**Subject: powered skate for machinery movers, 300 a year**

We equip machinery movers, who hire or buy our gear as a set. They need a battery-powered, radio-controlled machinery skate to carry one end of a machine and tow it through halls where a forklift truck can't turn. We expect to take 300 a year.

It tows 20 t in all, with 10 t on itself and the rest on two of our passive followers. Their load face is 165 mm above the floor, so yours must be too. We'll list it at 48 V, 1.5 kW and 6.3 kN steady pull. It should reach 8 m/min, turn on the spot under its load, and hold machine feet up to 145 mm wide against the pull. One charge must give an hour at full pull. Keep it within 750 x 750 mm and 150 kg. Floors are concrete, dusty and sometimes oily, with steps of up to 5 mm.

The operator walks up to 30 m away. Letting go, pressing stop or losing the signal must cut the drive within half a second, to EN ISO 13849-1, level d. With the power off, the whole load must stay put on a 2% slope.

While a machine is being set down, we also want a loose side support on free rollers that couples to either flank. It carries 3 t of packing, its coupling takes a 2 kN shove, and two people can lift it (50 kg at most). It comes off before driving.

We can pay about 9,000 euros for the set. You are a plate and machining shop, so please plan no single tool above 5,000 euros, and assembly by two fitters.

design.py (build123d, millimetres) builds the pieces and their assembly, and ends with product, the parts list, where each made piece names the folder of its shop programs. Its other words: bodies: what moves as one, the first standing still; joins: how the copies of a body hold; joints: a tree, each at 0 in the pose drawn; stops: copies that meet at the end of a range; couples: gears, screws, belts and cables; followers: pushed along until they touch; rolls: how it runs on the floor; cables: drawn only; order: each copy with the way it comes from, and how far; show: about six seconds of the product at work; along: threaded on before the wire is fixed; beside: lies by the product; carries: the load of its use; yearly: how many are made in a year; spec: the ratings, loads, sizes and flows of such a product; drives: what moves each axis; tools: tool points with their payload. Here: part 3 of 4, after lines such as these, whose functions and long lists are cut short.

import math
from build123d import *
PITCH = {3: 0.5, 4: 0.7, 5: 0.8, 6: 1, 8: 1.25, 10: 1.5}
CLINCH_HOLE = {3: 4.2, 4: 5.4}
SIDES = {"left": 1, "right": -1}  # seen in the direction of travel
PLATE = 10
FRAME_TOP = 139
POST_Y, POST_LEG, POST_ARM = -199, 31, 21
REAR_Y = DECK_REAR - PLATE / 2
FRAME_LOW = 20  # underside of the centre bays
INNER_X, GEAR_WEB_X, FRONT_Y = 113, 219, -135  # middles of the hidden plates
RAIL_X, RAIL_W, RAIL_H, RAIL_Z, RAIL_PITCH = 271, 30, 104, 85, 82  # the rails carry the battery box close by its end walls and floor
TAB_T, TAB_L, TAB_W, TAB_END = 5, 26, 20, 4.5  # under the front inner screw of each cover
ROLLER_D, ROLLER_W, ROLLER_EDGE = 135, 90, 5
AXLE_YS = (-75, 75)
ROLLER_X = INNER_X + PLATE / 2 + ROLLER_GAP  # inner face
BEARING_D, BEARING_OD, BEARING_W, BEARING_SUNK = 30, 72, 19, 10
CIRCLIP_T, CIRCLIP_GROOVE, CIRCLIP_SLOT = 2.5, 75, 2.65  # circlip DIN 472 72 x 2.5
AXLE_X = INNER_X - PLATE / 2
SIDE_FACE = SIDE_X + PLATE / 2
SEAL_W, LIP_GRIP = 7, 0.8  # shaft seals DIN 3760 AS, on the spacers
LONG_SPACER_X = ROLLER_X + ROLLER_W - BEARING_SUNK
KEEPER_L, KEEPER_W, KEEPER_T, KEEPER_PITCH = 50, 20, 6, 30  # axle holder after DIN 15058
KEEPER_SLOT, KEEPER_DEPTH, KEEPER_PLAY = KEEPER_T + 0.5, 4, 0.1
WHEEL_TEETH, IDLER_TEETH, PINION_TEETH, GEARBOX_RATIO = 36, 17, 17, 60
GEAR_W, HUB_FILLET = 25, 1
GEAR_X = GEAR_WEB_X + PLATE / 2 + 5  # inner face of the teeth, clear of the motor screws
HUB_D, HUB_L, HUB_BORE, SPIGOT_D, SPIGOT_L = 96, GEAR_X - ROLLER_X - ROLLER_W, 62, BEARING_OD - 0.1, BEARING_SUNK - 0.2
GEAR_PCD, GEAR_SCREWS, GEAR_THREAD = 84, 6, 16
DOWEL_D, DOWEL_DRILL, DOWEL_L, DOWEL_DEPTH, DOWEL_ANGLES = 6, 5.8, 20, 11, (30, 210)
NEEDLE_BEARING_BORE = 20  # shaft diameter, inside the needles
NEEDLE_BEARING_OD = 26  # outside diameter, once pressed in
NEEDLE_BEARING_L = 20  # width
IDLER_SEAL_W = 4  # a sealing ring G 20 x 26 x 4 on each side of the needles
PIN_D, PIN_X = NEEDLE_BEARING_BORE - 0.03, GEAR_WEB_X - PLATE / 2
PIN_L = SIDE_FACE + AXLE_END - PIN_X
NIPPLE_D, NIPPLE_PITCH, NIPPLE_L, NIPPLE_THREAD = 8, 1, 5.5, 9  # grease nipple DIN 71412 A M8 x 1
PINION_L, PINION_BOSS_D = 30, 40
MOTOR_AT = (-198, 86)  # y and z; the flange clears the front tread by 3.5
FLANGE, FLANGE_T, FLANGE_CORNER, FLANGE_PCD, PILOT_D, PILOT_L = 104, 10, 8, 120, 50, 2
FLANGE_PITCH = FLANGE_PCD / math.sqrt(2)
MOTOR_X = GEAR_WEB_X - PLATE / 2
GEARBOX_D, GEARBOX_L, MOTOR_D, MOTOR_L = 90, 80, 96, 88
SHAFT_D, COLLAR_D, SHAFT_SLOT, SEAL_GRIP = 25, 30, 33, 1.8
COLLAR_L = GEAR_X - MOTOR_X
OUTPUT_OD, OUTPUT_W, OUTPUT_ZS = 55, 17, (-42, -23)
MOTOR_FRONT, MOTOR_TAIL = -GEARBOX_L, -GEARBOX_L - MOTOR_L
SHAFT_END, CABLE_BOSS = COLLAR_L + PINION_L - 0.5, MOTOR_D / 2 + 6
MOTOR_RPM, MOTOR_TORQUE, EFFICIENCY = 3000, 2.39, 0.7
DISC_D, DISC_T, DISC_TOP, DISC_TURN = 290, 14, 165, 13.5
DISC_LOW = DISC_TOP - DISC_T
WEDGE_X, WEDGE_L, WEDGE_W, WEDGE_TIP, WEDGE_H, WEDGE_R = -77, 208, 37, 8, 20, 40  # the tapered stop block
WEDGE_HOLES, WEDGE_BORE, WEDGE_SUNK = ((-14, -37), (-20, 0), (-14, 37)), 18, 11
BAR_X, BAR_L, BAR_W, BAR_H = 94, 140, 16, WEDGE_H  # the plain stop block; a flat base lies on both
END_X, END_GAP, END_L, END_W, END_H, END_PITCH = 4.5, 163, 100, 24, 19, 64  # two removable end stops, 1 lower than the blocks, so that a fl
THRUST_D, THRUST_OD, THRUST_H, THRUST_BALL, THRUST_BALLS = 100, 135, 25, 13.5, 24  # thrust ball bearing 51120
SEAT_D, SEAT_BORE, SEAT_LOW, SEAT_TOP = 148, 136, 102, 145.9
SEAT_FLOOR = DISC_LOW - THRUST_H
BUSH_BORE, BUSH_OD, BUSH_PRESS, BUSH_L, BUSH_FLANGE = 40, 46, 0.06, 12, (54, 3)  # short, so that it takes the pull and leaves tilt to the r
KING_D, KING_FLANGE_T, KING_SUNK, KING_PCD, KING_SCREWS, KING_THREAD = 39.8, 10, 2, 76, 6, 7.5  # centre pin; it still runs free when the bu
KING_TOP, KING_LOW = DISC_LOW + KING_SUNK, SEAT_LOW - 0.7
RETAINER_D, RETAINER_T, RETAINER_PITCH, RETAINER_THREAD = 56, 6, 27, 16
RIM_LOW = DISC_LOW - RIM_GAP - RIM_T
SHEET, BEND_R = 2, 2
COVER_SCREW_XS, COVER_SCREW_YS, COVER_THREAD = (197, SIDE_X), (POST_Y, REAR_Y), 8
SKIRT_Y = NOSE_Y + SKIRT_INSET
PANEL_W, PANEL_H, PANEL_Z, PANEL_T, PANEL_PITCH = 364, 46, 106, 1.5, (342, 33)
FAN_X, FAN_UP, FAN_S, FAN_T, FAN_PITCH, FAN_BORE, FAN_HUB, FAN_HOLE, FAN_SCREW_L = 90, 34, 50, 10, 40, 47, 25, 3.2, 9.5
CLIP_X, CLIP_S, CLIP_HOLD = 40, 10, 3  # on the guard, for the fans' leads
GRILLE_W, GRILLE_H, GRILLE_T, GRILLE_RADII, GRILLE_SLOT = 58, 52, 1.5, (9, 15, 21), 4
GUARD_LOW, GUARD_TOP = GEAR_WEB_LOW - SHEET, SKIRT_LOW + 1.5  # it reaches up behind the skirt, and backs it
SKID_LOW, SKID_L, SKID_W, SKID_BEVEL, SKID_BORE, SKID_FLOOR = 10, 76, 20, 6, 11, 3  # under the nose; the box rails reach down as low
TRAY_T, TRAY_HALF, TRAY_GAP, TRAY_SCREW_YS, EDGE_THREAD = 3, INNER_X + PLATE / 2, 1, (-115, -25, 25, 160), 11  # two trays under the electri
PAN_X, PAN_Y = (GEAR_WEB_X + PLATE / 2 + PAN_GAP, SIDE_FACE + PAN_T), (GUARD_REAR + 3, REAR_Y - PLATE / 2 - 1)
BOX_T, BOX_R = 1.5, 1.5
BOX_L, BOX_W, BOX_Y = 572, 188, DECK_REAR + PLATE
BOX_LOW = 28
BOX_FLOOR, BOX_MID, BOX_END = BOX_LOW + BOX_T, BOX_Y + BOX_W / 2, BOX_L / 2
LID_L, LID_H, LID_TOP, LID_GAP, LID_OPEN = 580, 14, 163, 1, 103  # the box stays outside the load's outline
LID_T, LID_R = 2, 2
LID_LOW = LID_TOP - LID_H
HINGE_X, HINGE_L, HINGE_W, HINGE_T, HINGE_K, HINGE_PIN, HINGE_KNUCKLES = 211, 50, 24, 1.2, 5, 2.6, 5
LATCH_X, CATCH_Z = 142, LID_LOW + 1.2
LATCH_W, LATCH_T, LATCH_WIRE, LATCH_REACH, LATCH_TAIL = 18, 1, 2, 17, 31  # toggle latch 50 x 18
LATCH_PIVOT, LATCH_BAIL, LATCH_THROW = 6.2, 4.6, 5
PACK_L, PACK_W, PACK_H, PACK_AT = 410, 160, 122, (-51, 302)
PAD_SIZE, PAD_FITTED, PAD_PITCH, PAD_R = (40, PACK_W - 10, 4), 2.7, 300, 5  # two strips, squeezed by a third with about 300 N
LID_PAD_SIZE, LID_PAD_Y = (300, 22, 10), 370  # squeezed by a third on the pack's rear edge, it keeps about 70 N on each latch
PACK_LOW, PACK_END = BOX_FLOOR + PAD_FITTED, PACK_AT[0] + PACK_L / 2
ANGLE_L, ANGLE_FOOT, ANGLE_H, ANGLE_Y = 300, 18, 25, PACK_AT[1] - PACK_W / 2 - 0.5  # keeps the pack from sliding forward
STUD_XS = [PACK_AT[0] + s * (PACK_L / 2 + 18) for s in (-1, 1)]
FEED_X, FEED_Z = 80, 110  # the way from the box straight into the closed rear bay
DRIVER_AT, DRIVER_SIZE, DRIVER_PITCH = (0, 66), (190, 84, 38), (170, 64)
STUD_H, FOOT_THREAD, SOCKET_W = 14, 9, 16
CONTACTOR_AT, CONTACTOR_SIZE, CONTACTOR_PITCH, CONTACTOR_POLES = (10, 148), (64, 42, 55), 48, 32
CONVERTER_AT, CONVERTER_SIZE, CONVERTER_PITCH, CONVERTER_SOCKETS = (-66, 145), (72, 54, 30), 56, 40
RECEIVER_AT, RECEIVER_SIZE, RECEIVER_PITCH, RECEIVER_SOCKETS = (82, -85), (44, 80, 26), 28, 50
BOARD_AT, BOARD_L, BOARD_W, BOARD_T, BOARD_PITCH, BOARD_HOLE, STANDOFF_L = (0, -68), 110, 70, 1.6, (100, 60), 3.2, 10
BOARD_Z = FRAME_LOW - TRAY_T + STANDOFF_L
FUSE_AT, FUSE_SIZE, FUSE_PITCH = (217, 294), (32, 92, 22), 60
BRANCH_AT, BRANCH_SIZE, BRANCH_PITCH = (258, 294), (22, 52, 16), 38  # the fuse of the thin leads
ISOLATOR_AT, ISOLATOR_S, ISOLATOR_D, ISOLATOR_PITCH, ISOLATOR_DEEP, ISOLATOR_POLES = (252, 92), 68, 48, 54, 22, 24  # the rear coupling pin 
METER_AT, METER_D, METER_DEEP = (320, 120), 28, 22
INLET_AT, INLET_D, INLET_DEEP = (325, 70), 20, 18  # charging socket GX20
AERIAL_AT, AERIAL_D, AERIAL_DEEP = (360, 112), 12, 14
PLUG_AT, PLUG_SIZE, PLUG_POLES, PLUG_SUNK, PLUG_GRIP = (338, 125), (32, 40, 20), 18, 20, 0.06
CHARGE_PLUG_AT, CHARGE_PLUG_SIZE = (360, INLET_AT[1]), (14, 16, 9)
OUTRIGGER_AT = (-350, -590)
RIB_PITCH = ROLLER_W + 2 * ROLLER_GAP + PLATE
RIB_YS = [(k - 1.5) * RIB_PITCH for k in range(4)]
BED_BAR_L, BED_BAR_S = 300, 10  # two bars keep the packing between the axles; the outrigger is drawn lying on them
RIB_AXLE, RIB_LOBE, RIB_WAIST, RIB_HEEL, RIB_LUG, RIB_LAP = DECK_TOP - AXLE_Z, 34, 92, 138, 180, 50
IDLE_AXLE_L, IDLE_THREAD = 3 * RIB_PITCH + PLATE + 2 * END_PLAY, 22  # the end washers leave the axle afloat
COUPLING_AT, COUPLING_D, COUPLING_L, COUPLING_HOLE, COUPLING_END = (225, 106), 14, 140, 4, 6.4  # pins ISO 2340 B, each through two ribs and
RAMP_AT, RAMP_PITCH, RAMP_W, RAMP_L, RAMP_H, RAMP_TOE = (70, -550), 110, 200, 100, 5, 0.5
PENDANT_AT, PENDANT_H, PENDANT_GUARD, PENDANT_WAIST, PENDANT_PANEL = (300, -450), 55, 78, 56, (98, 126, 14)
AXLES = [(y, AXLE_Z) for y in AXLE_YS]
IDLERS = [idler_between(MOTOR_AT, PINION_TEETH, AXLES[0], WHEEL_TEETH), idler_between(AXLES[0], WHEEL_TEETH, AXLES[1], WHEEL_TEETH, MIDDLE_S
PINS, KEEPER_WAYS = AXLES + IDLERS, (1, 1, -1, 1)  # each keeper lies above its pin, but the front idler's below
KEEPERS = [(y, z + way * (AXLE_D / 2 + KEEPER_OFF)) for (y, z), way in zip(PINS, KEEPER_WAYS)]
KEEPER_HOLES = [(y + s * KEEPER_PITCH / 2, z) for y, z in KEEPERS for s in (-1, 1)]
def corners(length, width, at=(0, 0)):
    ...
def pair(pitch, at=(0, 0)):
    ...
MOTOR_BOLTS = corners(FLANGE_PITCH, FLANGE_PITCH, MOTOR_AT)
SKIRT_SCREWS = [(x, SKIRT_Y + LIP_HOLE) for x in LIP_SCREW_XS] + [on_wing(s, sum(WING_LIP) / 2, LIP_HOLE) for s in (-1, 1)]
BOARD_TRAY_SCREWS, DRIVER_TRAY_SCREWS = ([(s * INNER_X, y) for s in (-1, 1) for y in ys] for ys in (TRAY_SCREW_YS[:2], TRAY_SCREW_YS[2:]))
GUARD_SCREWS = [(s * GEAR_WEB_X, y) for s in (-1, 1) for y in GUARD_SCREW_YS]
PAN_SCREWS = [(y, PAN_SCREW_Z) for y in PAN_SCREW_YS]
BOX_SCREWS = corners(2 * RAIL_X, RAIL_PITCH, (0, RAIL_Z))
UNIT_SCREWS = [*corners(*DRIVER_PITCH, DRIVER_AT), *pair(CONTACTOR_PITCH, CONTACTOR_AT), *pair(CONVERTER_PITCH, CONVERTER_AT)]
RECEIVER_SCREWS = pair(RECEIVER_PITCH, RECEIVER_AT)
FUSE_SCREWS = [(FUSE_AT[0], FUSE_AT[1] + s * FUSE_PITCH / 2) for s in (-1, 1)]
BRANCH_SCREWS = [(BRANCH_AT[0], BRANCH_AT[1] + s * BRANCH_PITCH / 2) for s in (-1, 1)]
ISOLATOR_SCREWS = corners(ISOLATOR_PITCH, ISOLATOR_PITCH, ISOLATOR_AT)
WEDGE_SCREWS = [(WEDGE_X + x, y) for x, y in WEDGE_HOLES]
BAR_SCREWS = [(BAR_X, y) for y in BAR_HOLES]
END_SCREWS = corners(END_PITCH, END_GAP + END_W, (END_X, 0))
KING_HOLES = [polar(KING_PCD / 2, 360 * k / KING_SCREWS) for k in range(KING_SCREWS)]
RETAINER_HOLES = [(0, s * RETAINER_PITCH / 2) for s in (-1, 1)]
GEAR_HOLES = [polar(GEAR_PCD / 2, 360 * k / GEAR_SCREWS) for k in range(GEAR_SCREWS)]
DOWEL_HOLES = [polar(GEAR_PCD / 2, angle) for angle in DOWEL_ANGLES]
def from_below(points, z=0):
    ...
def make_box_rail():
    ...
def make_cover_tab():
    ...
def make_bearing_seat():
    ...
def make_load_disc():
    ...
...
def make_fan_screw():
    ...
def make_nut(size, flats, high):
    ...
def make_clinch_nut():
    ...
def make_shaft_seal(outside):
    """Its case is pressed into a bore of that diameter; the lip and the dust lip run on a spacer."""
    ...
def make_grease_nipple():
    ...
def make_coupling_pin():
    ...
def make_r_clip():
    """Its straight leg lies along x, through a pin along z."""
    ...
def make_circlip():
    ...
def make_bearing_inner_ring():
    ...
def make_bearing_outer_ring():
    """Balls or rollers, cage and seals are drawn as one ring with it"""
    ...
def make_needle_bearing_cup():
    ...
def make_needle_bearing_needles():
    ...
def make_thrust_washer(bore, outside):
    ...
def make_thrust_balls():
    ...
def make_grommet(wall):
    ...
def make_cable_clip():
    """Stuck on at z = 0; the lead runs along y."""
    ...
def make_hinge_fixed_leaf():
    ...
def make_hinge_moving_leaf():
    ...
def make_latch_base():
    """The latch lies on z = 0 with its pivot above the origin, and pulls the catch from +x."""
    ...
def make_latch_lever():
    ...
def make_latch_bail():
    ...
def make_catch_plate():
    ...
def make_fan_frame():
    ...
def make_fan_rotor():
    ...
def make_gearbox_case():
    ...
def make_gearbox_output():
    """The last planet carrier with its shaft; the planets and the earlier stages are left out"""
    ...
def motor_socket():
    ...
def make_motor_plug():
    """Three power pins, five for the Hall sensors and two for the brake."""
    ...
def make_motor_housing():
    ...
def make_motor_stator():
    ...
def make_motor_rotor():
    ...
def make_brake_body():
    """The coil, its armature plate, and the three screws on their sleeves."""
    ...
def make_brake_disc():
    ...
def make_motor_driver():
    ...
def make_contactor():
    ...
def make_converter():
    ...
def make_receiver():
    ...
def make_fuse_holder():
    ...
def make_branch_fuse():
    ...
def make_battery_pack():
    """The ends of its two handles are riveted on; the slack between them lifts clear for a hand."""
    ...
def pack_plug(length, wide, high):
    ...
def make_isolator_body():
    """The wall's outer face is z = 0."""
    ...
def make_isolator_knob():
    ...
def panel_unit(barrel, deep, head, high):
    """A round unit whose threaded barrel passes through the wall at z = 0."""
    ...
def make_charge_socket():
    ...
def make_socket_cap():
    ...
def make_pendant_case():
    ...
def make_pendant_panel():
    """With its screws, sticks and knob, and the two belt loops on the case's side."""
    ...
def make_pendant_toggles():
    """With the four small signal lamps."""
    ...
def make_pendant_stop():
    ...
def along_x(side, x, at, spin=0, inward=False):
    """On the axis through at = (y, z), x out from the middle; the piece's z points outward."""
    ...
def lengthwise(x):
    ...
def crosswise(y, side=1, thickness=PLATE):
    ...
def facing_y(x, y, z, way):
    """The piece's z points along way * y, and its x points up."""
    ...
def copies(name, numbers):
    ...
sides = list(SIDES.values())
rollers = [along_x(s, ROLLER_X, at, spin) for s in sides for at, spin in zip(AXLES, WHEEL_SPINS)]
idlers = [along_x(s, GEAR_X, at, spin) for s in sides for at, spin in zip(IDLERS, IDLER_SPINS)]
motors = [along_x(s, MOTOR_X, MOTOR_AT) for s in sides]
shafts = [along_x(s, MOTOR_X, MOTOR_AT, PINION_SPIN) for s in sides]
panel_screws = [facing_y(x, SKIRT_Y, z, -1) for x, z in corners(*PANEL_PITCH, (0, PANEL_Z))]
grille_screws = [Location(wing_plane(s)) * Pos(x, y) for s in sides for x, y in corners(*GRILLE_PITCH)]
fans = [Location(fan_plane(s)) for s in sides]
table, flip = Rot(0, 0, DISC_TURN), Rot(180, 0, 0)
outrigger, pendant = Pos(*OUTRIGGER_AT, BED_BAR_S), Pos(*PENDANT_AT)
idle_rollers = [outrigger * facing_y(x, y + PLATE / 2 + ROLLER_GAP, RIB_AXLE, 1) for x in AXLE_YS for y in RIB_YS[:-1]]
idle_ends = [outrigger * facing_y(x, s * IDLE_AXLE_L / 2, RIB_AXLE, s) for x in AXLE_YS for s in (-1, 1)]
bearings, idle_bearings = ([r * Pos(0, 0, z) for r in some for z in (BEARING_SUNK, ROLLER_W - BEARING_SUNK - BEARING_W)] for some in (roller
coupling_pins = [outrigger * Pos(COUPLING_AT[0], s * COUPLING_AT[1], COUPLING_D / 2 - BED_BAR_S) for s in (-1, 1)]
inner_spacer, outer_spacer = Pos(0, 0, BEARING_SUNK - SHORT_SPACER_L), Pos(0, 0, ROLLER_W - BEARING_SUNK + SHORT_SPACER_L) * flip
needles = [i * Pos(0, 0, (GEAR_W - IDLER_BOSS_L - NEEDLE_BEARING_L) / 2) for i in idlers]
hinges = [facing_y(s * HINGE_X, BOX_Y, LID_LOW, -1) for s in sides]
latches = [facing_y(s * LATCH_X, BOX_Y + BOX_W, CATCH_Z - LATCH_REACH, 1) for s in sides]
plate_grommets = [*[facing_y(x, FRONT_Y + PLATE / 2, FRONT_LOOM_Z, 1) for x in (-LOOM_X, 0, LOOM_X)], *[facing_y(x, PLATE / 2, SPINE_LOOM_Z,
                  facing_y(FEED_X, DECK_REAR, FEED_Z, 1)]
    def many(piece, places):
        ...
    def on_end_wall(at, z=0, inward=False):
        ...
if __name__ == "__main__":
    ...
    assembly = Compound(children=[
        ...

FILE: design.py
        *many(make_box_rail(), [crosswise(REAR_Y + PLATE) * Pos(s * RAIL_X, RAIL_Z) for s in sides]),  # Box rail
        *many(make_cover_tab(), [Pos(s * COVER_SCREW_XS[0], POST_Y, FRAME_TOP - TAB_T) * Rot(0, 0, 90 - 90 * s) for s in sides]),  # Cover tab
        Pos(0, 0, SEAT_LOW) * make_bearing_seat(),  # Bearing seat-1

        Pos(0, 0, SEAT_FLOOR + BUSH_FLANGE[1]) * flip * make_centre_bush(),  # Centre bush-1
        Pos(0, 0, SEAT_FLOOR) * make_thrust_washer(THRUST_D + 2, THRUST_OD),  # Thrust housing washer-1
        Pos(0, 0, SEAT_FLOOR + THRUST_H / 2) * make_thrust_balls(),  # Thrust balls-1
        Pos(0, 0, DISC_LOW) * flip * make_thrust_washer(THRUST_D, THRUST_OD - 0.2),  # Thrust shaft washer-1
        Pos(0, 0, SEAT_TOP) * make_felt_ring(),  # Felt ring-1
        Pos(0, 0, RIM_LOW) * make_rim_ring(),  # Rim ring-1
        table * Pos(0, 0, DISC_LOW) * make_load_disc(),  # Load disc-1
        table * Pos(0, 0, KING_LOW) * make_centre_pin(),  # Centre pin-1
        *many(make_cap_screw(6, 16), [table * p for p in from_below(KING_HOLES, KING_TOP - KING_FLANGE_T)]),  # Pin screw
        table * Pos(0, 0, KING_LOW - RETAINER_T) * make_retainer(),  # Retainer-1
        *many(make_sunk_screw(6, 20), [table * p for p in from_below(RETAINER_HOLES, KING_LOW - RETAINER_T)]),  # Retainer screw
        table * Pos(WEDGE_X, 0, DISC_TOP) * make_tapered_block(),  # Tapered block-1
        *many(make_cap_screw(10, 20), [table * Pos(x, y, DISC_TOP + WEDGE_H - WEDGE_SUNK) for x, y in WEDGE_SCREWS + END_SCREWS]),  # Block screw
        *many(make_end_stop(), [table * Pos(END_X, s * (END_GAP + END_W) / 2, DISC_TOP) for s in sides]),  # End stop
        table * Pos(BAR_X, 0, DISC_TOP) * make_plain_block(),  # Plain block-1
        *many(make_sunk_screw(8, 25), [table * p for p in from_below(BAR_SCREWS, DISC_LOW)]),  # Sunk block screw

        *many(make_drive_core(), rollers),  # Drive core
        *many(make_drive_tread(), rollers),  # Drive tread
        *many(make_bearing_outer_ring(), bearings),  # Roller bearing outer ring
        *many(make_bearing_inner_ring(), bearings),  # Roller bearing inner ring
        *many(make_circlip(), [r * Pos(0, 0, BEARING_SUNK - CIRCLIP_T) for r in rollers]),  # Circlip
        *many(make_wheel_gear(), [r * Pos(0, 0, ROLLER_W) for r in rollers]),  # Wheel gear
        *many(ring(DOWEL_D, 0, DOWEL_L), [r * Pos(x, y, ROLLER_W - DOWEL_L / 2) for r in rollers for x, y in DOWEL_HOLES]),  # Gear dowel
        *many(make_cap_screw(6, 55), [r * Pos(x, y, ROLLER_W + HUB_L + GEAR_W) for r in rollers for x, y in GEAR_HOLES]),  # Gear screw
        *many(make_short_spacer(), [r * inner_spacer for r in rollers]),  # Short spacer
        *many(make_inner_spacer(), [r * Pos(0, 0, BEARING_SUNK + BEARING_W) for r in rollers + idle_rollers]),  # Inner spacer
        *many(make_long_spacer(), [r * Pos(0, 0, LONG_SPACER_X - ROLLER_X) for r in rollers]),  # Long spacer
        *many(make_shaft_seal(BEARING_OD), rollers),  # Roller seal
        *many(make_shaft_seal(HUB_BORE), [r * Pos(0, 0, ROLLER_W + HUB_L + GEAR_W) * flip for r in rollers]),  # Gear seal
        *many(make_drive_axle(), [along_x(s, AXLE_X, at, 90) for s in sides for at in AXLES]),  # Drive axle
        *many(make_idler(), idlers),  # Idler
        *many(make_needle_bearing_cup(), needles),  # Needle cup
        *many(make_needle_bearing_needles(), needles),  # Needles
        *many(ring(NEEDLE_BEARING_OD, NEEDLE_BEARING_BORE - LIP_GRIP, IDLER_SEAL_W), [n * Pos(0, 0, z) for n in needles for z in (-IDLER_SEAL_W, NEEDLE_BEARING_L)]),  # Idler seal
        *many(make_idler_pin(), [along_x(s, PIN_X, at, 90 * way) for s in sides for at, way in zip(IDLERS, KEEPER_WAYS[2:])]),  # Idler pin
        *many(make_grease_nipple(), [along_x(s, PIN_X + PIN_L, at) for s in sides for at in IDLERS]),  # Grease nipple
        *many(make_keeper(), [along_x(s, SIDE_FACE, at) for s in sides for at in KEEPERS]),  # Keeper

        *many(make_cap_screw(6, 16), [along_x(s, SIDE_FACE + KEEPER_T, at) for s in sides for at in KEEPER_HOLES]),  # Keeper screw

        *many(make_gearbox_case(), motors),  # Gearbox case
        *many(make_gearbox_output(), shafts),  # Gearbox output
        *many(ring(16, 0, 27, MOTOR_FRONT), motors),  # Gearbox sun
        *many(ring(OUTPUT_OD, COLLAR_D + 0.06, OUTPUT_W), [m * Pos(0, 0, z) for m in motors for z in OUTPUT_ZS]),  # Output bearing
        *many(ring(42, COLLAR_D - SEAL_GRIP, 7, -5), motors),  # Output seal
        *many(make_motor_housing(), motors),  # Motor housing
        *many(make_motor_stator(), motors),  # Motor stator
        *many(make_motor_rotor(), motors),  # Motor rotor
        *many(ring(32, 12.06, 10), [m * Pos(0, 0, z) for m in motors for z in (MOTOR_TAIL + 2, MOTOR_FRONT - 12)]),  # Rotor bearing
        *many(make_brake_body(), motors),  # Brake body
        *many(make_brake_disc(), motors),  # Brake disc
        *many(make_button_screw(8, 20), [along_x(s, MOTOR_X + PLATE, at) for s in sides for at in MOTOR_BOLTS]),  # Motor screw
        *many(make_motor_plug(), [m * Location(motor_socket()) for m in motors]),  # Motor plug
        *many(make_pinion(), [m * Pos(0, 0, COLLAR_L) for m in shafts]),  # Pinion
        *many(ring(35, 8.4, 1.5), [m * Pos(0, 0, COLLAR_L + PINION_L) for m in shafts]),  # Pinion washer
        *many(make_button_screw(8, 16), [m * Pos(0, 0, COLLAR_L + PINION_L + 1.5) for m in shafts]),  # Pinion screw

        make_skirt(),  # Skirt-1
        *many(make_button_screw(4, 8), from_below(SKIRT_SCREWS, FRAME_TOP - SHEET)),  # Skirt screw
        crosswise(SKIRT_Y - PANEL_T / 2, 1, PANEL_T) * Pos(0, PANEL_Z) * make_access_panel(),  # Access panel-1
        *many(make_fan_grille(), [Location(wing_plane(s)) for s in sides]),  # Fan grille
        *many(make_button_screw(4, 6), [p * Pos(0, 0, PANEL_T) for p in panel_screws] + [p * Pos(0, 0, GRILLE_T) for p in grille_screws]),  # Panel screw
        *many(make_clinch_nut(), [p * Pos(0, 0, -SHEET) * flip for p in panel_screws + grille_screws] + [on_end_wall(at, -BOX_T, True) for at in ISOLATOR_SCREWS]),  # Clinch nut
        make_motor_guard(),  # Motor guard-1
        *many(make_nose_skid(), [Pos(s * GEAR_WEB_X, MOTOR_AT[0], SKID_LOW) for s in sides]),  # Nose skid
        *many(make_fan_frame(), [f * Pos(0, 0, -SHEET - FAN_T) for f in fans]),  # Fan frame
        *many(make_fan_rotor(), [f * Pos(0, 0, -SHEET - FAN_T) for f in fans]),  # Fan rotor
        *many(make_fan_screw(), [f * Pos(x, y) for f in fans for x, y in corners(FAN_PITCH, FAN_PITCH)]),  # Fan screw
        *many(make_cable_clip(), [f * Pos(s * (CLIP_X - FAN_X), 0, -SHEET) * flip * Rot(0, 0, 90) for f, s in zip(fans, sides)]),  # Cable clip
        make_left_gear_pan(),  # Left gear pan-1
        make_right_gear_pan(),  # Right gear pan-1
        *many(make_button_screw(4, 8), [along_x(s, PAN_X[1], at) for s in sides for at in PAN_SCREWS]),  # Pan screw
        *many(make_button_screw(5, 12), from_below(GUARD_SCREWS, GUARD_LOW - SKID_FLOOR) + from_below(DRIVER_TRAY_SCREWS + BOARD_TRAY_SCREWS, FRAME_LOW - TRAY_T)),  # Belly screw
        *many(make_side_cover(), [Pos(0, 0, FRAME_TOP), Pos(0, 0, FRAME_TOP + SHEET) * Rot(0, 180, 0)]),  # Side cover
        *many(make_button_screw(4, 8), [Pos(s * x, y, FRAME_TOP + SHEET) for s in sides for x in COVER_SCREW_XS for y in COVER_SCREW_YS]),  # Cover screw

        Pos(0, 0, FRAME_LOW - TRAY_T) * make_driver_tray(),  # Driver tray-1
        Pos(0, 0, FRAME_LOW - TRAY_T) * make_board_tray(),  # Board tray-1
        Pos(*DRIVER_AT, FRAME_LOW) * make_motor_driver(),  # Motor driver-1
        Pos(*CONTACTOR_AT, FRAME_LOW) * make_contactor(),  # Contactor-1
        Pos(*CONVERTER_AT, FRAME_LOW) * make_converter(),  # Converter-1
        Pos(*RECEIVER_AT, FRAME_LOW) * make_receiver(),  # Receiver-1
        *many(make_button_screw(4, 10), from_below(UNIT_SCREWS + RECEIVER_SCREWS, FRAME_LOW - TRAY_T) + from_below(FUSE_SCREWS + BRANCH_SCREWS, BOX_LOW)),  # Unit screw
        *many(ring(CLINCH_HOLE[3], 3, STANDOFF_L), [Pos(x, y, FRAME_LOW - TRAY_T) for x, y in corners(*BOARD_PITCH, BOARD_AT)]),  # Standoff
        Pos(*BOARD_AT, BOARD_Z) * make_stop_board(),  # Stop board-1
        *many(make_button_screw(3, 8), [Pos(x, y, BOARD_Z + BOARD_T) for x, y in corners(*BOARD_PITCH, BOARD_AT)]),  # Board screw
        *many(make_grommet(PLATE), plate_grommets),  # Plate grommet

        make_battery_box(),  # Battery box-1
        *many(ring(24, 8.4, 2), [facing_y(x, BOX_Y + BOX_T, z, 1) for x, z in BOX_SCREWS]),  # Box washer
        *many(make_button_screw(8, 12), [facing_y(x, BOX_Y + BOX_T + 2, z, 1) for x, z in BOX_SCREWS]),  # Box screw
        facing_y(FEED_X, BOX_Y + BOX_T, FEED_Z, 1) * make_grommet(BOX_T),  # Box grommet-1
        Pos(0, BOX_MID, LID_TOP) * flip * make_lid(),  # Lid-1
        Pos(0, LID_PAD_Y, LID_TOP - LID_T) * flip * make_lid_pad(),  # Lid pad-1
        *many(make_hinge_fixed_leaf(), hinges),  # Hinge fixed leaf
        *many(make_hinge_moving_leaf(), hinges),  # Hinge moving leaf
        *many(ring(HINGE_PIN, 0, HINGE_L, -HINGE_L / 2), [along_x(s, HINGE_X, (BOX_Y - HINGE_K / 2, LID_LOW)) for s in sides]),  # Hinge pin
        *many(make_latch_base(), latches),  # Latch base
        *many(make_latch_lever(), latches),  # Latch lever
        *many(make_latch_bail(), latches),  # Latch bail
        *many(make_catch_plate(), [latch * Pos(LATCH_REACH, 0, 0) for latch in latches]),  # Catch plate
        Pos(PACK_AT[0], ANGLE_Y, BOX_FLOOR) * make_battery_angle(),  # Battery angle-1
        *many(make_battery_pad(), [Pos(x, y, BOX_FLOOR) for x, y in pair(PAD_PITCH, PACK_AT)]),  # Battery pad
        Pos(*PACK_AT, PACK_LOW) * make_battery_pack(),  # Battery pack-1
        Pos(PACK_END, *PLUG_AT) * pack_plug(*PLUG_SIZE),  # Battery plug-1
        Pos(PACK_END, *CHARGE_PLUG_AT) * pack_plug(*CHARGE_PLUG_SIZE),  # Charge plug-1
        Pos(*PACK_AT, BOX_FLOOR) * make_battery_strap(),  # Battery strap-1
        *many(ring(6, 0, 15), [Pos(x, PACK_AT[1], BOX_LOW) for x in STUD_XS]),  # Strap stud
        *many(make_nut(6, 10, 7), [Pos(x, PACK_AT[1], BOX_FLOOR + BOX_T) for x in STUD_XS]),  # Strap nut
        Pos(*FUSE_AT, BOX_FLOOR) * make_fuse_holder(),  # Fuse holder-1
        Pos(*BRANCH_AT, BOX_FLOOR) * make_branch_fuse(),  # Branch fuse-1
        on_end_wall(ISOLATOR_AT) * make_isolator_body(),  # Isolator body-1
        on_end_wall(ISOLATOR_AT) * make_isolator_knob(),  # Isolator knob-1
        *many(make_button_screw(4, 10), [on_end_wall(at, 6) for at in ISOLATOR_SCREWS]),  # Isolator screw
        on_end_wall(METER_AT) * panel_unit(METER_D, METER_DEEP, 36, 5),  # Charge meter-1
        on_end_wall(METER_AT, -BOX_T, True) * make_nut(METER_D, 34, 5),  # Meter nut-1
        on_end_wall(INLET_AT) * make_charge_socket(),  # Charge socket-1
        on_end_wall(INLET_AT, -BOX_T, True) * make_nut(INLET_D, 23, 3),  # Socket nut-1
        on_end_wall(INLET_AT) * make_socket_cap(),  # Socket cap-1
        on_end_wall(AERIAL_AT) * panel_unit(AERIAL_D, AERIAL_DEEP, 30, 14),  # Aerial-1
        on_end_wall(AERIAL_AT, -BOX_T, True) * make_nut(AERIAL_D, 17, 4),  # Aerial nut-1

        outrigger * make_outrigger_bed(),  # Outrigger bed-1
        *many(make_bed_bar(), [outrigger * Pos(s * (AXLE_YS[1] + BED_BAR_S / 2), 0, -BED_BAR_S) for s in sides]),  # Bed bar
        *many(make_outrigger_rib(), [outrigger * crosswise(y) for y in RIB_YS]),  # Outrigger rib
        outrigger * lengthwise(0) * make_outrigger_spine(),  # Outrigger spine-1
        *many(make_idle_core(), idle_rollers),  # Idle core
        *many(make_idle_tread(), idle_rollers),  # Idle tread
        *many(make_bearing_outer_ring(), idle_bearings),  # Bearing outer ring
        *many(make_bearing_inner_ring(), idle_bearings),  # Bearing inner ring
        *many(make_outrigger_spacer(), [r * end for r in idle_rollers for end in (inner_spacer, outer_spacer)]),  # Outrigger spacer
        *many(make_outrigger_axle(), [outrigger * facing_y(x, -IDLE_AXLE_L / 2, RIB_AXLE, 1) for x in AXLE_YS]),  # Outrigger axle
        *many(ring(40, 10.5, 1.5), idle_ends),  # Axle washer
        *many(make_button_screw(10, 20), [end * Pos(0, 0, 1.5) for end in idle_ends]),  # Axle screw
        *many(make_coupling_pin(), coupling_pins),  # Coupling pin
        *many(make_r_clip(), [p * Pos(0, s * (COUPLING_L / 2 - COUPLING_END), 0) * Rot(90, 0, 0) for p in coupling_pins for s in (-1, 1)]),  # R-clip

        *many(make_ramp(), [Pos(RAMP_AT[0], RAMP_AT[1] + k * RAMP_PITCH) for k in (0, 1)]),  # Ramp
        pendant * make_pendant_case(),  # Pendant case-1
        pendant * make_pendant_panel(),  # Pendant panel-1
        pendant * make_pendant_toggles(),  # Pendant toggles-1
        pendant * Pos(33, -22) * make_pendant_stop(),  # Pendant stop-1
        pendant * Pos(32, 0) * ring(7, 0, 5, PENDANT_H),  # Pendant lamp-1
    ])


# ---------------------------------------------------------------- product
def made(name, material, finish):
    return {name: {"folder": name.lower().replace(" ", "_"), "material": material, "finish": finish}}


def bought(name, material, finish, grams, **more):
    return {"bought": name, "material": material, "finish": finish, "grams": grams, **more}


def thread(d, start, end, male=False, pitch=None):
    return {"male": male, "d": d, "pitch": pitch or PITCH[d], "from": list(start), "to": list(end)}


def feet(points):
    return [thread(4, (x, y, 0), (x, y, FOOT_THREAD)) for x, y in points]


def put(names, way, travel):
    return {"put": [names] if isinstance(names, str) else names, "from": list(way), "travel": travel}


def slid(names, *path):
    return {"put": [names] if isinstance(names, str) else names, "path": [list(move) for move in path]}


def hinge(name, on, at, axis, **more):
    return {"name": name, "type": "hinge", "on": on, "moves": name, "at": list(at), "axis": list(axis), **more}


def cable(d, colour, *way):
    return {"d": d, "finish": f"{colour} rubber", "through": [["frame", list(point), list(heading)] for point, heading in way]}


UP, DOWN, AHEAD, BACK, LEFT, RIGHT = (0, 0, 1), (0, 0, -1), (0, -1, 0), (0, 1, 0), (1, 0, 0), (-1, 0, 0)
S355, STAINLESS, GEAR_STEEL, TOUGH_STEEL, ALUMINIUM = "structural steel S355", "stainless steel 304", "case-hardening steel 16MnCr5", "alloy steel 42CrMo4", "aluminium 5052-H32"
RED, BLACK, AMBER = "#cf2239 paint", "black paint", "#c9852b plastic"
GEARMOTOR = "braked gearmotor, flange 104: brushless motor 48 V 750 W 3000 rpm, planetary gearbox 60:1 with spline shaft on taper bearings, spring brake 4 N m 24 V 20 W"
THRUST, NEEDLE, BALL = "thrust ball bearing 51120, 100 x 135 x 25", "drawn cup needle bearing HK2020, 20 x 26 x 20", "sealed ball bearing 6306-2RS, 30 x 72 x 19"
ROLLER_BEARING = "spherical roller bearing 21306, 30 x 72 x 19, packed with grease"
HINGE, LATCH, FAN = "weld-on hinge 50 x 24 x 1.2 with drive-in pin, stainless", "weld-on toggle latch 50 x 18, wire bail, stainless, 300 N", "axial fan 50 x 50 x 10, 24 V 2 W"
PACK = "lithium battery pack 48 V 60 Ah, 60 A continuous and 120 A for 10 s, with protection board, thermistor, handles, quick plug and fused charge port"
ISOLATOR, PENDANT = "rotary battery isolator switch 48 V 200 A", "industrial radio handset with stop button, 50 m"

pieces = {}
for name in ("Deck", "Spine", "Arm cap", "Front plate", "Rear plate", "Inner web", "Gear web", "Side plate", "Corner post", "Lug", "Box rail", "Cover tab", "Bearing seat",
             "Outrigger bed", "Outrigger rib", "Outrigger spine", "Bed bar"):
    pieces |= made(name, S355, RED)
for names, material, finish in (
        (("Load disc",), TOUGH_STEEL, "blackened steel"),
        (("Tapered block", "Plain block", "End stop"), "steel C45", "blackened steel"),
        (("Centre pin",), "steel C45", "blackened steel"),
        (("Centre bush",), "phosphor bronze", "bronze"),
        (("Felt ring",), "felt", "grey felt"),
        (("Rim ring",), "acetal (POM)", "black plastic"),
        (("Drive core", "Idle core"), S355, "steel"),
        (("Drive tread", "Idle tread"), "rubber PU", AMBER),  # urethane rubber of 93 Shore A, cured on its core; pressed instead of poured
        (("Drive axle",), "alloy steel 30CrNiMo8", "blackened steel"),  # ordered with a yield of at least 1050 MPa
        (("Outrigger axle",), TOUGH_STEEL, "blackened steel"),
        (("Wheel gear", "Idler", "Pinion", "Idler pin"), GEAR_STEEL, "steel"),
        (("Short spacer", "Inner spacer", "Long spacer", "Outrigger spacer"), "steel C45", "zinc steel"),
        (("Keeper", "Retainer", "Nose skid", "Ramp"), S355, "zinc steel"),
        (("Skirt", "Access panel", "Fan grille", "Left gear pan", "Right gear pan"), "steel DC01", BLACK),
        (("Side cover",), ALUMINIUM, "#f5dc14 paint"),
        (("Motor guard",), ALUMINIUM, BLACK),
        (("Driver tray", "Board tray"), ALUMINIUM, "aluminium"),
        (("Battery box", "Lid", "Battery strap", "Battery angle"), STAINLESS, "stainless steel"),
        (("Battery pad", "Lid pad"), "foam", "black foam"),
        (("Stop board",), "FR4", "green plastic")):
    for name in names:
        pieces |= made(name, material, finish)
pieces |= {name: {"bought": standard} for name, standard in {
    "Pin screw": "ISO4762 M6x16", "Retainer screw": "ISO10642 M6x20", "Block screw": "ISO4762 M10x20", "Sunk block screw": "ISO10642 M8x25",
    "Gear dowel": "ISO2338 6x20", "Gear screw": "ISO4762 M6x55", "Keeper screw": "ISO4762 M6x16", "Motor screw": "ISO7380 M8x20", "Pinion screw": "ISO7380 M8x16",
    "Skirt screw": "ISO7380 M4x8", "Panel screw": "ISO7380 M4x6", "Cover screw": "ISO7380 M4x8", "Clinch nut": "CLINCH M4", "Fan screw": "TAPPING 4.2x9.5",
    "Pan screw": "ISO7380 M4x8", "Belly screw": "ISO7380 M5x12", "Unit screw": "ISO7380 M4x10", "Standoff": "STANDOFF M3x10", "Board screw": "ISO7380 M3x8",
    "Box screw": "ISO7380 M8x12", "Strap stud": "STUD M6x15", "Strap nut": "ISO7040 M6", "Isolator screw": "ISO7380 M4x10", "Axle screw": "ISO7380 M10x20"}.items()}
pieces["Block screw"]["finish"] = "blackened steel"
for name in ("Panel screw", "Cover screw", "Axle screw"):
    pieces[name]["finish"] = "stainless steel"
pieces |= {
    "Thrust housing washer": bought(THRUST, "bearing steel 100Cr6", "ground steel", 359),
    "Thrust balls": bought(THRUST, "bearing steel 100Cr6", "bright steel", 243),
    "Thrust shaft washer": bought(THRUST, "bearing steel 100Cr6", "ground steel", 369),
    "Bearing outer ring": bought(BALL, "bearing steel 100Cr6", "bright steel", 240),
    "Bearing inner ring": bought(BALL, "bearing steel 100Cr6", "bright steel", 110),
    "Roller bearing outer ring": bought(ROLLER_BEARING, "bearing steel 100Cr6", "bright steel", 270),
    "Roller bearing inner ring": bought(ROLLER_BEARING, "bearing steel 100Cr6", "bright steel", 120),
    "Roller seal": bought("rotary shaft seal DIN 3760 AS 40 x 72 x 7, NBR", "rubber NBR", "black rubber", 25),
    "Gear seal": bought("rotary shaft seal DIN 3760 AS 40 x 62 x 7, NBR", "rubber NBR", "black rubber", 17),
    "Idler seal": bought("shaft seal for needle bearings G 20 x 26 x 4, NBR", "rubber NBR", "black rubber", 1.8),
    "Grease nipple": bought("grease nipple M8x1, DIN 71412 A, straight", "zinc steel", "zinc steel", 4.4, threads=[thread(NIPPLE_D, (0, 0, -NIPPLE_L), (0, 0, 0), True, NIPPLE_PITCH)]),
    "Needle cup": bought(NEEDLE, "case-hardened sheet steel", "bright steel", 13.2),
    "Needles": bought(NEEDLE, "bearing steel 100Cr6 needles in a steel cage", "bright steel", 10.8),
    "Circlip": bought("bore circlip DIN 472 72 x 2.5, groove 75 x 2.65", "spring steel", "blackened steel", 20, flexible=True),
    "Coupling pin": bought("pin ISO 2340 B 14 x 140, two 4 mm cross holes, zinc-plated", "steel", "zinc steel", 165),
    "R-clip": bought("spring clip DIN 11024, 3.2 mm wire, for a 14 mm pin", "spring steel", "zinc steel", 9, flexible=True),
    "Pinion washer": bought("large or penny washer M8, 35 x 1.5, zinc steel", "zinc steel", "zinc steel", 11),
    "Box washer": bought("large washer ISO 7093 M8, 24 x 2, stainless", STAINLESS, "stainless steel", 6),
    "Axle washer": bought("large or penny washer M10, 40 x 1.5, zinc steel", "zinc steel", "zinc steel", 14),
    "Gearbox case": bought(GEARMOTOR, "steel", "grey paint", 1850, threads=[thread(8, (x, y, 0), (x, y, -FLANGE_T)) for x, y in corners(FLANGE_PITCH, FLANGE_PITCH)]),
    "Gearbox output": bought(GEARMOTOR, "steel", "steel", 1000, threads=[thread(8, (0, 0, SHAFT_END), (0, 0, SHAFT_END - 17))]),
    "Gearbox sun": bought(GEARMOTOR, "steel", "steel", 50),
    "Output bearing": bought(GEARMOTOR, "bearing steel 100Cr6", "bright steel", 170),
    "Output seal": bought(GEARMOTOR, "rubber NBR", "black rubber", 10),
    "Motor housing": bought(GEARMOTOR, "aluminium", "black paint", 700),
    "Motor stator": bought(GEARMOTOR, "electrical steel and copper", "copper", 1600),
    "Motor rotor": bought(GEARMOTOR, "steel", "steel", 900),
    "Rotor bearing": bought(GEARMOTOR, "bearing steel 100Cr6", "bright steel", 37),
    "Brake body": bought(GEARMOTOR, "steel", "zinc steel", 820),
    "Brake disc": bought(GEARMOTOR, "steel", "black plastic", 80),
    "Motor plug": bought(GEARMOTOR, "PA6-GF30", "black plastic", 25),
    "Fan frame": bought(FAN, "PBT-GF30", "black plastic", 14),
    "Fan rotor": bought(FAN, "PBT-GF30", "dark grey plastic", 10),
    "Motor driver": bought("dual-channel brushless motor driver 48 V 80 A, with overload protection", "aluminium", "aluminium", 900, threads=feet(corners(*DRIVER_PITCH))),
    "Contactor": bought("DC contactor 48 V 100 A, coil 24 V 8 W, with auxiliary contact and precharge resistor", "PA6-GF30", "black plastic", 400, threads=feet(pair(CONTACTOR_PITCH))),
    "Converter": bought("DC converter 48 V to 24 V 100 W, with input fuse", "aluminium", "aluminium", 220, threads=feet(pair(CONVERTER_PITCH))),
    "Receiver": bought("industrial radio receiver 2.4 GHz, 24 V 2 W, with self-checking stop relay 4 A", "ABS", "dark grey plastic", 90, threads=feet(pair(RECEIVER_PITCH))),
    "Fuse holder": bought("fuse holder with bolt-down fuse 58 V 80 A", "PA6-GF30", "black plastic", 120, threads=feet([(0, s * FUSE_PITCH / 2) for s in (-1, 1)])),
    "Branch fuse": bought("fuse holder with blade fuse 58 V 5 A", "PA6-GF30", "black plastic", 25, threads=feet([(0, s * BRANCH_PITCH / 2) for s in (-1, 1)])),
    "Battery pack": bought(PACK, "steel", "blue paint", 14000),
    "Battery plug": bought(PACK, "PC", "grey plastic", 90),
    "Charge plug": bought(PACK, "PA6", "yellow plastic", 8),
    "Isolator body": bought(ISOLATOR, "PA6-GF30", "black plastic", 170),
    "Isolator knob": bought(ISOLATOR, "PA6-GF30", "red plastic", 30),
    "Charge meter": bought("round panel charge meter 48 V, with 1 A fuse in its lead", "ABS", "black plastic", 25, threads=[thread(METER_D, (0, 0, 0), (0, 0, -METER_DEEP), True, 1.5)]),
    "Meter nut": bought("panel nut M28 x 1.5", "PA6", "black plastic", 4, threads=[thread(METER_D, (0, 0, 0), (0, 0, 5), pitch=1.5)]),
    "Charge socket": bought("GX20 panel socket, 3 pins, 10 A", "zinc", "nickel", 20, threads=[thread(INLET_D, (0, 0, 0), (0, 0, -13), True, 1)]),
    "Socket nut": bought("panel nut M20 x 1", "brass", "nickel", 3, threads=[thread(INLET_D, (0, 0, 0), (0, 0, 3), pitch=1)]),
    "Socket cap": bought("push-on dust cap, bore 19.7", "rubber", "black rubber", 2),
    "Aerial": bought("screw-mount puck aerial 2.4 GHz", "ABS", "black plastic", 30, threads=[thread(AERIAL_D, (0, 0, 0), (0, 0, -AERIAL_DEEP), True, 1)]),
    "Aerial nut": bought("panel nut M12 x 1", "brass", "nickel", 4, threads=[thread(AERIAL_D, (0, 0, 0), (0, 0, 4), pitch=1)]),
    "Plate grommet": bought("rubber grommet for a 30 mm hole, 30 x 24, 10 mm wall", "rubber", "black rubber", 7, flexible=True),
    "Cable clip": bought("self-adhesive clip 10 x 10 for a 3 mm lead", "PA6", "black plastic", 0.3),
    "Box grommet": bought("rubber grommet for a 30 mm hole, 30 x 24, 1.5 mm panel", "rubber", "black rubber", 4, flexible=True),
    "Hinge fixed leaf": bought(HINGE, STAINLESS, "stainless steel", 10),
    "Hinge moving leaf": bought(HINGE, STAINLESS, "stainless steel", 7),
    "Hinge pin": bought(HINGE, STAINLESS, "stainless steel", 2),
    "Latch base": bought(LATCH, STAINLESS, "stainless steel", 4),
    "Latch lever": bought(LATCH, STAINLESS, "stainless steel", 5),
    "Latch bail": bought(LATCH, STAINLESS, "stainless steel", 2),
    "Catch plate": bought("weld-on catch plate for toggle latch 50, stainless", STAINLESS, "stainless steel", 2),
    "Pendant case": bought(PENDANT, "PA6-GF30", "#e8284a plastic", 650),
    "Pendant panel": bought(PENDANT, "PA6-GF30", "#332f2e plastic", 220),
    "Pendant toggles": bought(PENDANT, "brass", "chrome", 15),
    "Pendant stop": bought(PENDANT, "PC", "#f0503c plastic", 20),
    "Pendant lamp": bought(PENDANT, "PC", "green plastic", 0.3),
}

GEARMOTOR_PARTS = ("Gearbox case", "Gearbox output", "Gearbox sun", "Output seal", "Motor housing", "Motor stator", "Motor rotor", "Brake body", "Brake disc")
PENDANT_PARTS = [f"{name}-1" for name in pieces if name.startswith("Pendant")]
RATIO = GEARBOX_RATIO * WHEEL_TEETH / PINION_TEETH


def set_of(name, n, each):
    """The copies of a piece that belong to the nth of several like assemblies."""
    return copies(name, range(each * (n - 1) + 1, each * n + 1))


def bearing_of(k, kind="Bearing"):
    return [f"{kind} outer ring-{k}", f"{kind} inner ring-{k}"]


bodies = {"frame": []}
joins, joints, couples, drives, wheels = [], [], [], [], []

# The frame is slotted together, MIG-welded with fillets, then bored in line and coated; the beads are not drawn
frame_steps = [put("Spine-1", UP, 150), put(copies("Inner web", 2), UP, 150), put(copies("Gear web", 2), UP, 150), put(copies("Arm cap", 2), UP, 100)]
joins += [["Front plate-1", "Deck-1", "weld"], ["Rear plate-1", "Deck-1", "weld"], ["Spine-1", "Deck-1", "weld"], ["Bearing seat-1", "Spine-1", "weld"], ["Bearing seat-1", "Deck-1", "weld"]]
for n, s in enumerate(SIDES.values(), 1):
    frame_steps += [put(f"Side plate-{n}", (s, 0, 0), 40), put(set_of("Lug", n, 4), (s, 0, 0), 30)]
    joins += [[f"{a}-{n}", b, "weld"] for a, others in (
        ("Inner web", ("Spine-1", "Front plate-1", "Rear plate-1", "Deck-1")), ("Gear web", ("Spine-1", "Rear plate-1", "Deck-1")),
        ("Side plate", ("Spine-1", "Rear plate-1", f"Corner post-{n}", *set_of("Lug", n, 4))), ("Corner post", (f"Gear web-{n}",)),
        ("Arm cap", ("Spine-1", f"Gear web-{n}", f"Side plate-{n}")), ("Box rail", ("Rear plate-1",)), ("Cover tab", ("Deck-1",))) for b in others]
frame_steps += [put("Rear plate-1", BACK, 40), put("Front plate-1", AHEAD, 160), put(copies("Corner post", 2), AHEAD, 80), put(copies("Box rail", 2), BACK, 30),
                put("Bearing seat-1", UP, 60), put("Deck-1", UP, 40), put(copies("Cover tab", 2), DOWN, 150)]
order = [*frame_steps, put("Centre bush-1", UP, 60)]
order += [put(copies("Plate grommet", 3), AHEAD, 20), put(copies("Plate grommet", (4, 5, 6)), BACK, 20)]
joins += [["Centre bush-1", "Bearing seat-1", "press"]]

# Each side: motor, gearbox, pinion, front idler, front roller, middle idler, rear roller.
# The gear, pinion, motor, keeper, turntable and axle screws are set with medium-strength threadlocker, which has no join of its own
for n, (side, s) in enumerate(SIDES.items(), 1):
    out, inward = (s, 0, 0), (-s, 0, 0)
    first, second = 2 * n - 1, 2 * n
    drive, rear, pinion, rotor, front_idler, middle_idler = (f"{side} {word}" for word in ("drive", "rear roller", "pinion", "motor", "front idler", "middle idler"))
    for k, name, at in ((first, drive, AXLES[0]), (second, rear, AXLES[1])):
        rings, seals = set_of("Roller bearing outer ring", k, 2), [f"Roller seal-{k}", f"Gear seal-{k}"]
        bodies[name] = [f"Drive core-{k}", f"Drive tread-{k}", f"Wheel gear-{k}", f"Circlip-{k}", *rings, *seals, *set_of("Gear dowel", k, 2), *set_of("Gear screw", k, GEAR_SCREWS)]
        joints.append(hinge(name, "frame", (s * (ROLLER_X + ROLLER_W / 2), *at), LEFT))
        joins += [[f"Drive tread-{k}", f"Drive core-{k}", "overmould"], [seals[1], f"Wheel gear-{k}", "press"],
                  *[[part, f"Drive core-{k}", "press"] for part in (*rings, seals[0], *set_of("Gear dowel", k, 2))]]
        wheels.append([name, f"Drive tread-{k}"])
        order += [{"group": name, "steps": [
            put(f"Drive core-{k}", out, 100), put(f"Drive tread-{k}", out, 100), put(bearing_of(2 * k - 1, "Roller bearing"), inward, 40), put(f"Inner spacer-{k}", out, 80),
            put(bearing_of(2 * k, "Roller bearing"), out, 40), put(f"Circlip-{k}", inward, 20), put(seals[0], inward, 20), put(f"Short spacer-{k}", inward, 20),
            put(set_of("Gear dowel", k, 2), out, 20), put(f"Wheel gear-{k}", out, 20), put(set_of("Gear screw", k, GEAR_SCREWS), out, 60), put(f"Long spacer-{k}", out, 60), put(seals[1], out, 40)]},
            put(f"@{name}", DOWN, 150), put(f"Drive axle-{k}", out, 210)]
    bodies[pinion] = [f"{part}-{n}" for part in ("Gearbox output", "Pinion", "Pinion washer", "Pinion screw")]
    bodies[rotor] = [f"{part}-{n}" for part in ("Motor rotor", "Gearbox sun", "Brake disc")]
    joints += [hinge(pinion, "frame", (s * MOTOR_X, *MOTOR_AT), LEFT), hinge(rotor, "frame", (s * (MOTOR_X + MOTOR_FRONT - MOTOR_L / 2), *MOTOR_AT), LEFT)]
    joins.append([f"Motor plug-{n}", f"Motor housing-{n}", "press"])  # it latches
    order += [{"group": f"{side} gearmotor", "steps": [
        put([*[f"{part}-{n}" for part in GEARMOTOR_PARTS], *set_of("Output bearing", n, 2), *set_of("Rotor bearing", n, 2)], UP, 120),
        put(f"Pinion-{n}", out, 40), put(f"Pinion washer-{n}", out, 10), put(f"Pinion screw-{n}", out, 25)]},
        slid(f"@{side} gearmotor", (-s * (PILOT_L + 0.2), 0, 0), (0, 0, -150)), put(set_of("Motor screw", n, 4)[:2], out, 110),
        slid(f"Motor screw-{4 * n - 1}", (s * 25, 0, 0), (0, 0, -60)), slid(f"Motor screw-{4 * n}", (s * 25, 0, 0), (0, 0, 60)), slid(f"Motor plug-{n}", (0, 30, 0), (0, 0, -100))]
    for k, name, at in ((first, front_idler, IDLERS[0]), (second, middle_idler, IDLERS[1])):
        seals = set_of("Idler seal", k, 2)
        bodies[name] = [f"Idler-{k}", f"Needle cup-{k}", *seals]
        joints.append(hinge(name, "frame", (s * (GEAR_X + GEAR_W / 2), *at), LEFT))
        joins += [[part, f"Idler-{k}", "press"] for part in (f"Needle cup-{k}", *seals)]
        order += [{"group": name, "steps": [put(f"Idler-{k}", out, 40), put([f"Needle cup-{k}", f"Needles-{k}"], out, 40), put(seals[0], inward, 15), put(seals[1], out, 15)]},
                  slid(f"@{name}", (s * (GEAR_W + 3), 0, 0), (0, 0, 100)), put(f"Idler pin-{k}", out, 100), put(f"Grease nipple-{k}", out, 15)]
    for k, way in enumerate(KEEPER_WAYS, 4 * n - 3):
        order.append(slid(f"Keeper-{k}", (0, 0, way * (KEEPER_DEPTH + 1)), (s * 40, 0, 0)))
    order.append(put(set_of("Keeper screw", n, 8), out, 25))
    couples += [
        {"follows": front_idler, "drive": drive, "ratio": -WHEEL_TEETH / IDLER_TEETH, "between": [f"Idler-{first}", f"Wheel gear-{first}"]},
        {"follows": pinion, "drive": front_idler, "ratio": -IDLER_TEETH / PINION_TEETH, "between": [f"Pinion-{n}", f"Idler-{first}"]},
        {"follows": rotor, "drive": pinion, "ratio": GEARBOX_RATIO, "between": [f"Gearbox sun-{n}", f"Gearbox output-{n}"], "unit": True},
        {"follows": middle_idler, "drive": drive, "ratio": -WHEEL_TEETH / IDLER_TEETH, "between": [f"Idler-{second}", f"Wheel gear-{first}"]},
        {"follows": rear, "drive": middle_idler, "ratio": -IDLER_TEETH / WHEEL_TEETH, "between": [f"Wheel gear-{second}", f"Idler-{second}"]}]
    # Both pull 6.2 kN. On a floor friction of 0.7, peak torque spins it on the spot with up to 4 t on the disc; with more it steers in arcs, of 2 m radius with 10 t.
    rated = round(MOTOR_TORQUE * RATIO * EFFICIENCY, -1)
    drives.append({"joint": drive, "by": [f"Motor stator-{n}", f"Motor rotor-{n}"], "rated": rated, "peak": 2 * rated, "speed": round(6 * MOTOR_RPM / RATIO), "brake": True})

bodies["turntable"] = ["Load disc-1", "Centre pin-1", "Thrust shaft washer-1", "Retainer-1", "Tapered block-1", "Plain block-1",
                       *copies("Pin screw", KING_SCREWS), *copies("Retainer screw", 2), *copies("End stop", 2), *copies("Block screw", 7), *copies("Sunk block screw", 3)]
bodies["thrust cage"] = ["Thrust balls-1"]
joints += [hinge("turntable", "frame", (0, 0, DISC_LOW), UP), hinge("thrust cage", "frame", (0, 0, SEAT_FLOOR + THRUST_H / 2), UP)]
order += [
    put(["Thrust housing washer-1", "Thrust balls-1", "Thrust shaft washer-1"], UP, 40), put(["Felt ring-1", "Rim ring-1"], UP, 20),
    {"group": "disc", "steps": [put("Load disc-1", UP, 30), put("Centre pin-1", DOWN, 20), put(copies("Pin screw", KING_SCREWS), DOWN, 25), put("Plain block-1", UP, 20),
                                put(copies("Sunk block screw", 3), DOWN, 30), put(["Tapered block-1", *copies("End stop", 2)], UP, 20), put(copies("Block screw", 7), UP, 35)]},
    put("@disc", UP, 70), slid("Retainer-1", (0, 60, 0), (0, 0, -120)), put(copies("Retainer screw", 2), DOWN, 100)]

# Nose, pans and covers. The fans' leads are passed through the front plate as the guard goes up; the gears are greased before the covers go on.
skirt_nuts, box_nuts = copies("Clinch nut", 12), copies("Clinch nut", range(13, 17))
joins += [[part, "Skirt-1", "press"] for part in skirt_nuts] + [[part, "Motor guard-1", "glue"] for part in copies("Cable clip", 2)]
nose_steps, guard_steps = [put("Skirt-1", UP, 20), put(skirt_nuts[:4], BACK, 15)], [put("Motor guard-1", UP, 20)]
for n, (side, s) in enumerate(SIDES.items(), 1):
    fan = fan_plane(s).offset(-SHEET - FAN_T / 2)
    bodies[f"{side} fan"] = [f"Fan rotor-{n}"]
    joints.append(hinge(f"{side} fan", "frame", fan.origin, fan.z_dir))
    nose_steps += [put(set_of("Clinch nut", n + 1, 4), (-s, 1, 0), 15), put(f"Fan grille-{n}", (s, -1, 0), 15), put(set_of("Panel screw", n + 1, 4), (s, -1, 0), 15)]
    guard_steps += [put([f"Fan frame-{n}", f"Fan rotor-{n}"], -fan.z_dir, 30), put(set_of("Fan screw", n, 4), fan.z_dir, 20), put(f"Cable clip-{n}", -fan.z_dir, 20)]
order += [{"group": "nose", "steps": nose_steps}, put("@nose", AHEAD, 100), put(copies("Skirt screw", len(SKIRT_SCREWS)), DOWN, 150), put("Access panel-1", AHEAD, 15),
          put(copies("Panel screw", 4), AHEAD, 15), {"group": "guard", "steps": guard_steps}, put("@guard", DOWN, 80), put(copies("Nose skid", 2), DOWN, 40), put(copies("Belly screw", 4), DOWN, 40),
          put(["Left gear pan-1", "Right gear pan-1"], DOWN, 50), put(set_of("Pan screw", 1, len(PAN_SCREWS)), LEFT, 15), put(set_of("Pan screw", 2, len(PAN_SCREWS)), RIGHT, 15),
          put(copies("Side cover", 2), UP, 30), put(copies("Cover screw", 8), UP, 15)]

# Battery box: angle, fixed hinge leaves and latches are spot-welded on before anything goes in.
bodies |= {"lid": ["Lid-1", "Lid pad-1", *copies("Hinge moving leaf", 2), *copies("Catch plate", 2)], "isolator": ["Isolator knob-1"]}
latches_open, followers = {}, []
for n, (side, s) in enumerate(SIDES.items(), 1):
    lever, bail, y, z = f"{side} latch", f"{side} bail", BOX_Y + BOX_W, CATCH_Z - LATCH_REACH
    bodies |= {lever: [f"Latch lever-{n}"], bail: [f"Latch bail-{n}"]}
    joints += [hinge(lever, "frame", (s * LATCH_X, y + LATCH_PIVOT, z), LEFT, range=[0, 110], holds_by=[f"Latch bail-{n}", f"Catch plate-{n}"]),
               hinge(bail, lever, (s * LATCH_X, y + LATCH_BAIL, z - LATCH_THROW), RIGHT, range=[0, 150])]
    followers.append({"joint": bail, "between": [f"Latch bail-{n}", f"Catch plate-{n}", "Battery box-1"], "toward": -1})
    joins += [[f"Hinge fixed leaf-{n}", "Battery box-1", "weld"], [f"Hinge moving leaf-{n}", "Lid-1", "weld"], [f"Hinge pin-{n}", f"Hinge fixed leaf-{n}", "press"],
              [f"Latch base-{n}", "Battery box-1", "weld"], [f"Catch plate-{n}", "Lid-1", "weld"]]
    latches_open[lever] = 80
joints += [hinge("lid", "frame", (0, BOX_Y - HINGE_K / 2, LID_LOW), LEFT, range=[0, LID_OPEN], after=latches_open, holds_by="hand"),
           hinge("isolator", "frame", (BOX_END, *ISOLATOR_AT), LEFT, range=[0, 90])]  # the switch has its own detents
joins += [[part, "Battery box-1", "press"] for part in box_nuts + copies("Strap stud", 2)] + [["Battery angle-1", "Battery box-1", "weld"]]
joins += [[pad, "Battery box-1", "glue"] for pad in copies("Battery pad", 2)] + [["Lid pad-1", "Lid-1", "glue"]]
joins += [["Battery plug-1", "Battery pack-1", "press"], ["Charge plug-1", "Battery pack-1", "press"], ["Socket cap-1", "Charge socket-1", "press"]]  # all three pull off by hand
order += [
    {"group": "battery box", "steps": [
        put("Battery box-1", UP, 20), put("Battery angle-1", UP, 150), put(copies("Hinge fixed leaf", 2), AHEAD, 20),
        *[put([f"Latch base-{n}", f"Latch lever-{n}", f"Latch bail-{n}"], BACK, 20) for n in (1, 2)],
        put(copies("Strap stud", 2), DOWN, 20), put(box_nuts, RIGHT, 15), put("Box grommet-1", AHEAD, 20),
        put(["Fuse holder-1", "Branch fuse-1"], UP, 150), put(copies("Unit screw", range(11, 15)), DOWN, 15), put(["Isolator body-1", "Isolator knob-1"], LEFT, 50), put(copies("Isolator screw", 4), LEFT, 20),
        put(["Charge meter-1", "Charge socket-1", "Aerial-1"], LEFT, 35), put(["Meter nut-1", "Socket nut-1", "Aerial nut-1"], RIGHT, 25), put("Socket cap-1", LEFT, 15),
        put(copies("Battery pad", 2), UP, 150)]},
    put("@battery box", BACK, 40), put(copies("Box washer", 4), BACK, 15), put(copies("Box screw", 4), BACK, 20)]

# The trays go in last, with the frame on its back and every lead already in its bay: each is wired while held 150 off, and the slack is coiled as it closes.
joins += [[part, "Board tray-1", "press"] for part in copies("Standoff", 4)]
order += [
    {"group": "driver tray", "steps": [put("Driver tray-1", UP, 20), put(["Motor driver-1", "Contactor-1", "Converter-1"], UP, 20), put(copies("Unit screw", len(UNIT_SCREWS)), DOWN, 20)]},
    put("@driver tray", DOWN, 150), put(set_of("Belly screw", 2, 4), DOWN, 20),
    {"group": "board tray", "steps": [put("Board tray-1", UP, 20), put(copies("Standoff", 4), DOWN, 20), put("Receiver-1", UP, 20), put(copies("Unit screw", (9, 10)), DOWN, 20),
                                      put("Stop board-1", UP, 20), put(copies("Board screw", 4), UP, 20)]},
    put("@board tray", DOWN, 150), put(set_of("Belly screw", 3, 4), DOWN, 20)]

# Back on its rollers, it gets its pack and lid.
order += [
    put("Battery pack-1", UP, 150), put("Battery strap-1", UP, 150), put(copies("Strap nut", 2), UP, 150),
    slid("Charge plug-1", (PLUG_SUNK + 1, 0, 0), (0, 0, 110)), slid("Battery plug-1", (PLUG_SUNK + 1, 0, 0), (0, 0, 60)),
    {"group": "lid", "steps": [put("Lid-1", UP, 20), put(copies("Hinge moving leaf", 2), AHEAD, 20), put(copies("Catch plate", 2), BACK, 20), put("Lid pad-1", DOWN, 20)]},
    {**put("@lid", UP, 30), "aside": {bail: [0, 12, 0] for bail in copies("Latch bail", 2)}},  # with the bails swung out
    put("Hinge pin-1", LEFT, 110), put("Hinge pin-2", RIGHT, 110)]

outrigger_steps = [put(copies("Bed bar", 2), UP, 20), put("Outrigger bed-1", UP, 20), put(copies("Outrigger rib", 4), UP, 20), put("Outrigger spine-1", UP, 100)]
joins += [[rib, other, "weld"] for rib in copies("Outrigger rib", 4) for other in ("Outrigger bed-1", "Outrigger spine-1")] + [["Outrigger spine-1", "Outrigger bed-1", "weld"]] + [[bar, "Outrigger bed-1", "weld"] for bar in copies("Bed bar", 2)]
beside = ["Outrigger bed-1", "Outrigger spine-1", *copies("Outrigger rib", 4), *copies("Bed bar", 2), *PENDANT_PARTS, *copies("Ramp", 2)]
for a, x in enumerate(AXLE_YS, 1):
    name = f"outrigger axle {a}"
    bodies[name] = [f"Outrigger axle-{a}", *set_of("Axle washer", a, 2), *set_of("Axle screw", a, 2)]
    joints.append(hinge(name, "frame", (OUTRIGGER_AT[0] + x, OUTRIGGER_AT[1], BED_BAR_S + RIB_AXLE), BACK))
for n, (a, y) in enumerate(((a, y + RIB_PITCH / 2) for a in (1, 2) for y in RIB_YS[:-1]), 1):
    name, axle, rings, spacers = f"outrigger roller {n}", f"outrigger axle {a}", set_of("Bearing outer ring", n, 2), set_of("Outrigger spacer", n, 2)
    bodies[name] = [f"Idle core-{n}", f"Idle tread-{n}", *rings]
    bodies[axle] += [*set_of("Bearing inner ring", n, 2), f"Inner spacer-{n + 4}", *spacers]
    joints.append(hinge(name, axle, (OUTRIGGER_AT[0] + AXLE_YS[a - 1], OUTRIGGER_AT[1] + y, BED_BAR_S + RIB_AXLE), BACK))
    joins += [[f"Idle tread-{n}", f"Idle core-{n}", "overmould"], *[[part, f"Idle core-{n}", "press"] for part in rings]]
    outrigger_steps += [{"group": name, "steps": [put(f"Idle core-{n}", BACK, 100), put(f"Idle tread-{n}", BACK, 100), put(bearing_of(2 * n - 1), AHEAD, 40), put(f"Inner spacer-{n + 4}", BACK, 80),
                                                  put(bearing_of(2 * n), BACK, 40), put(spacers[0], AHEAD, 20), put(spacers[1], BACK, 20)]}, put(f"@{name}", UP, 150)]
beside += [*copies("Outrigger axle", 2), *copies("Axle screw", 4), *[copy for n in range(1, 7) for copy in bodies[f"outrigger roller {n}"]], *copies("Coupling pin", 2), *copies("R-clip", 4)]
joins += [[clip, f"Coupling pin-{n}", "clamp"] for n in (1, 2) for clip in set_of("R-clip", n, 2)]
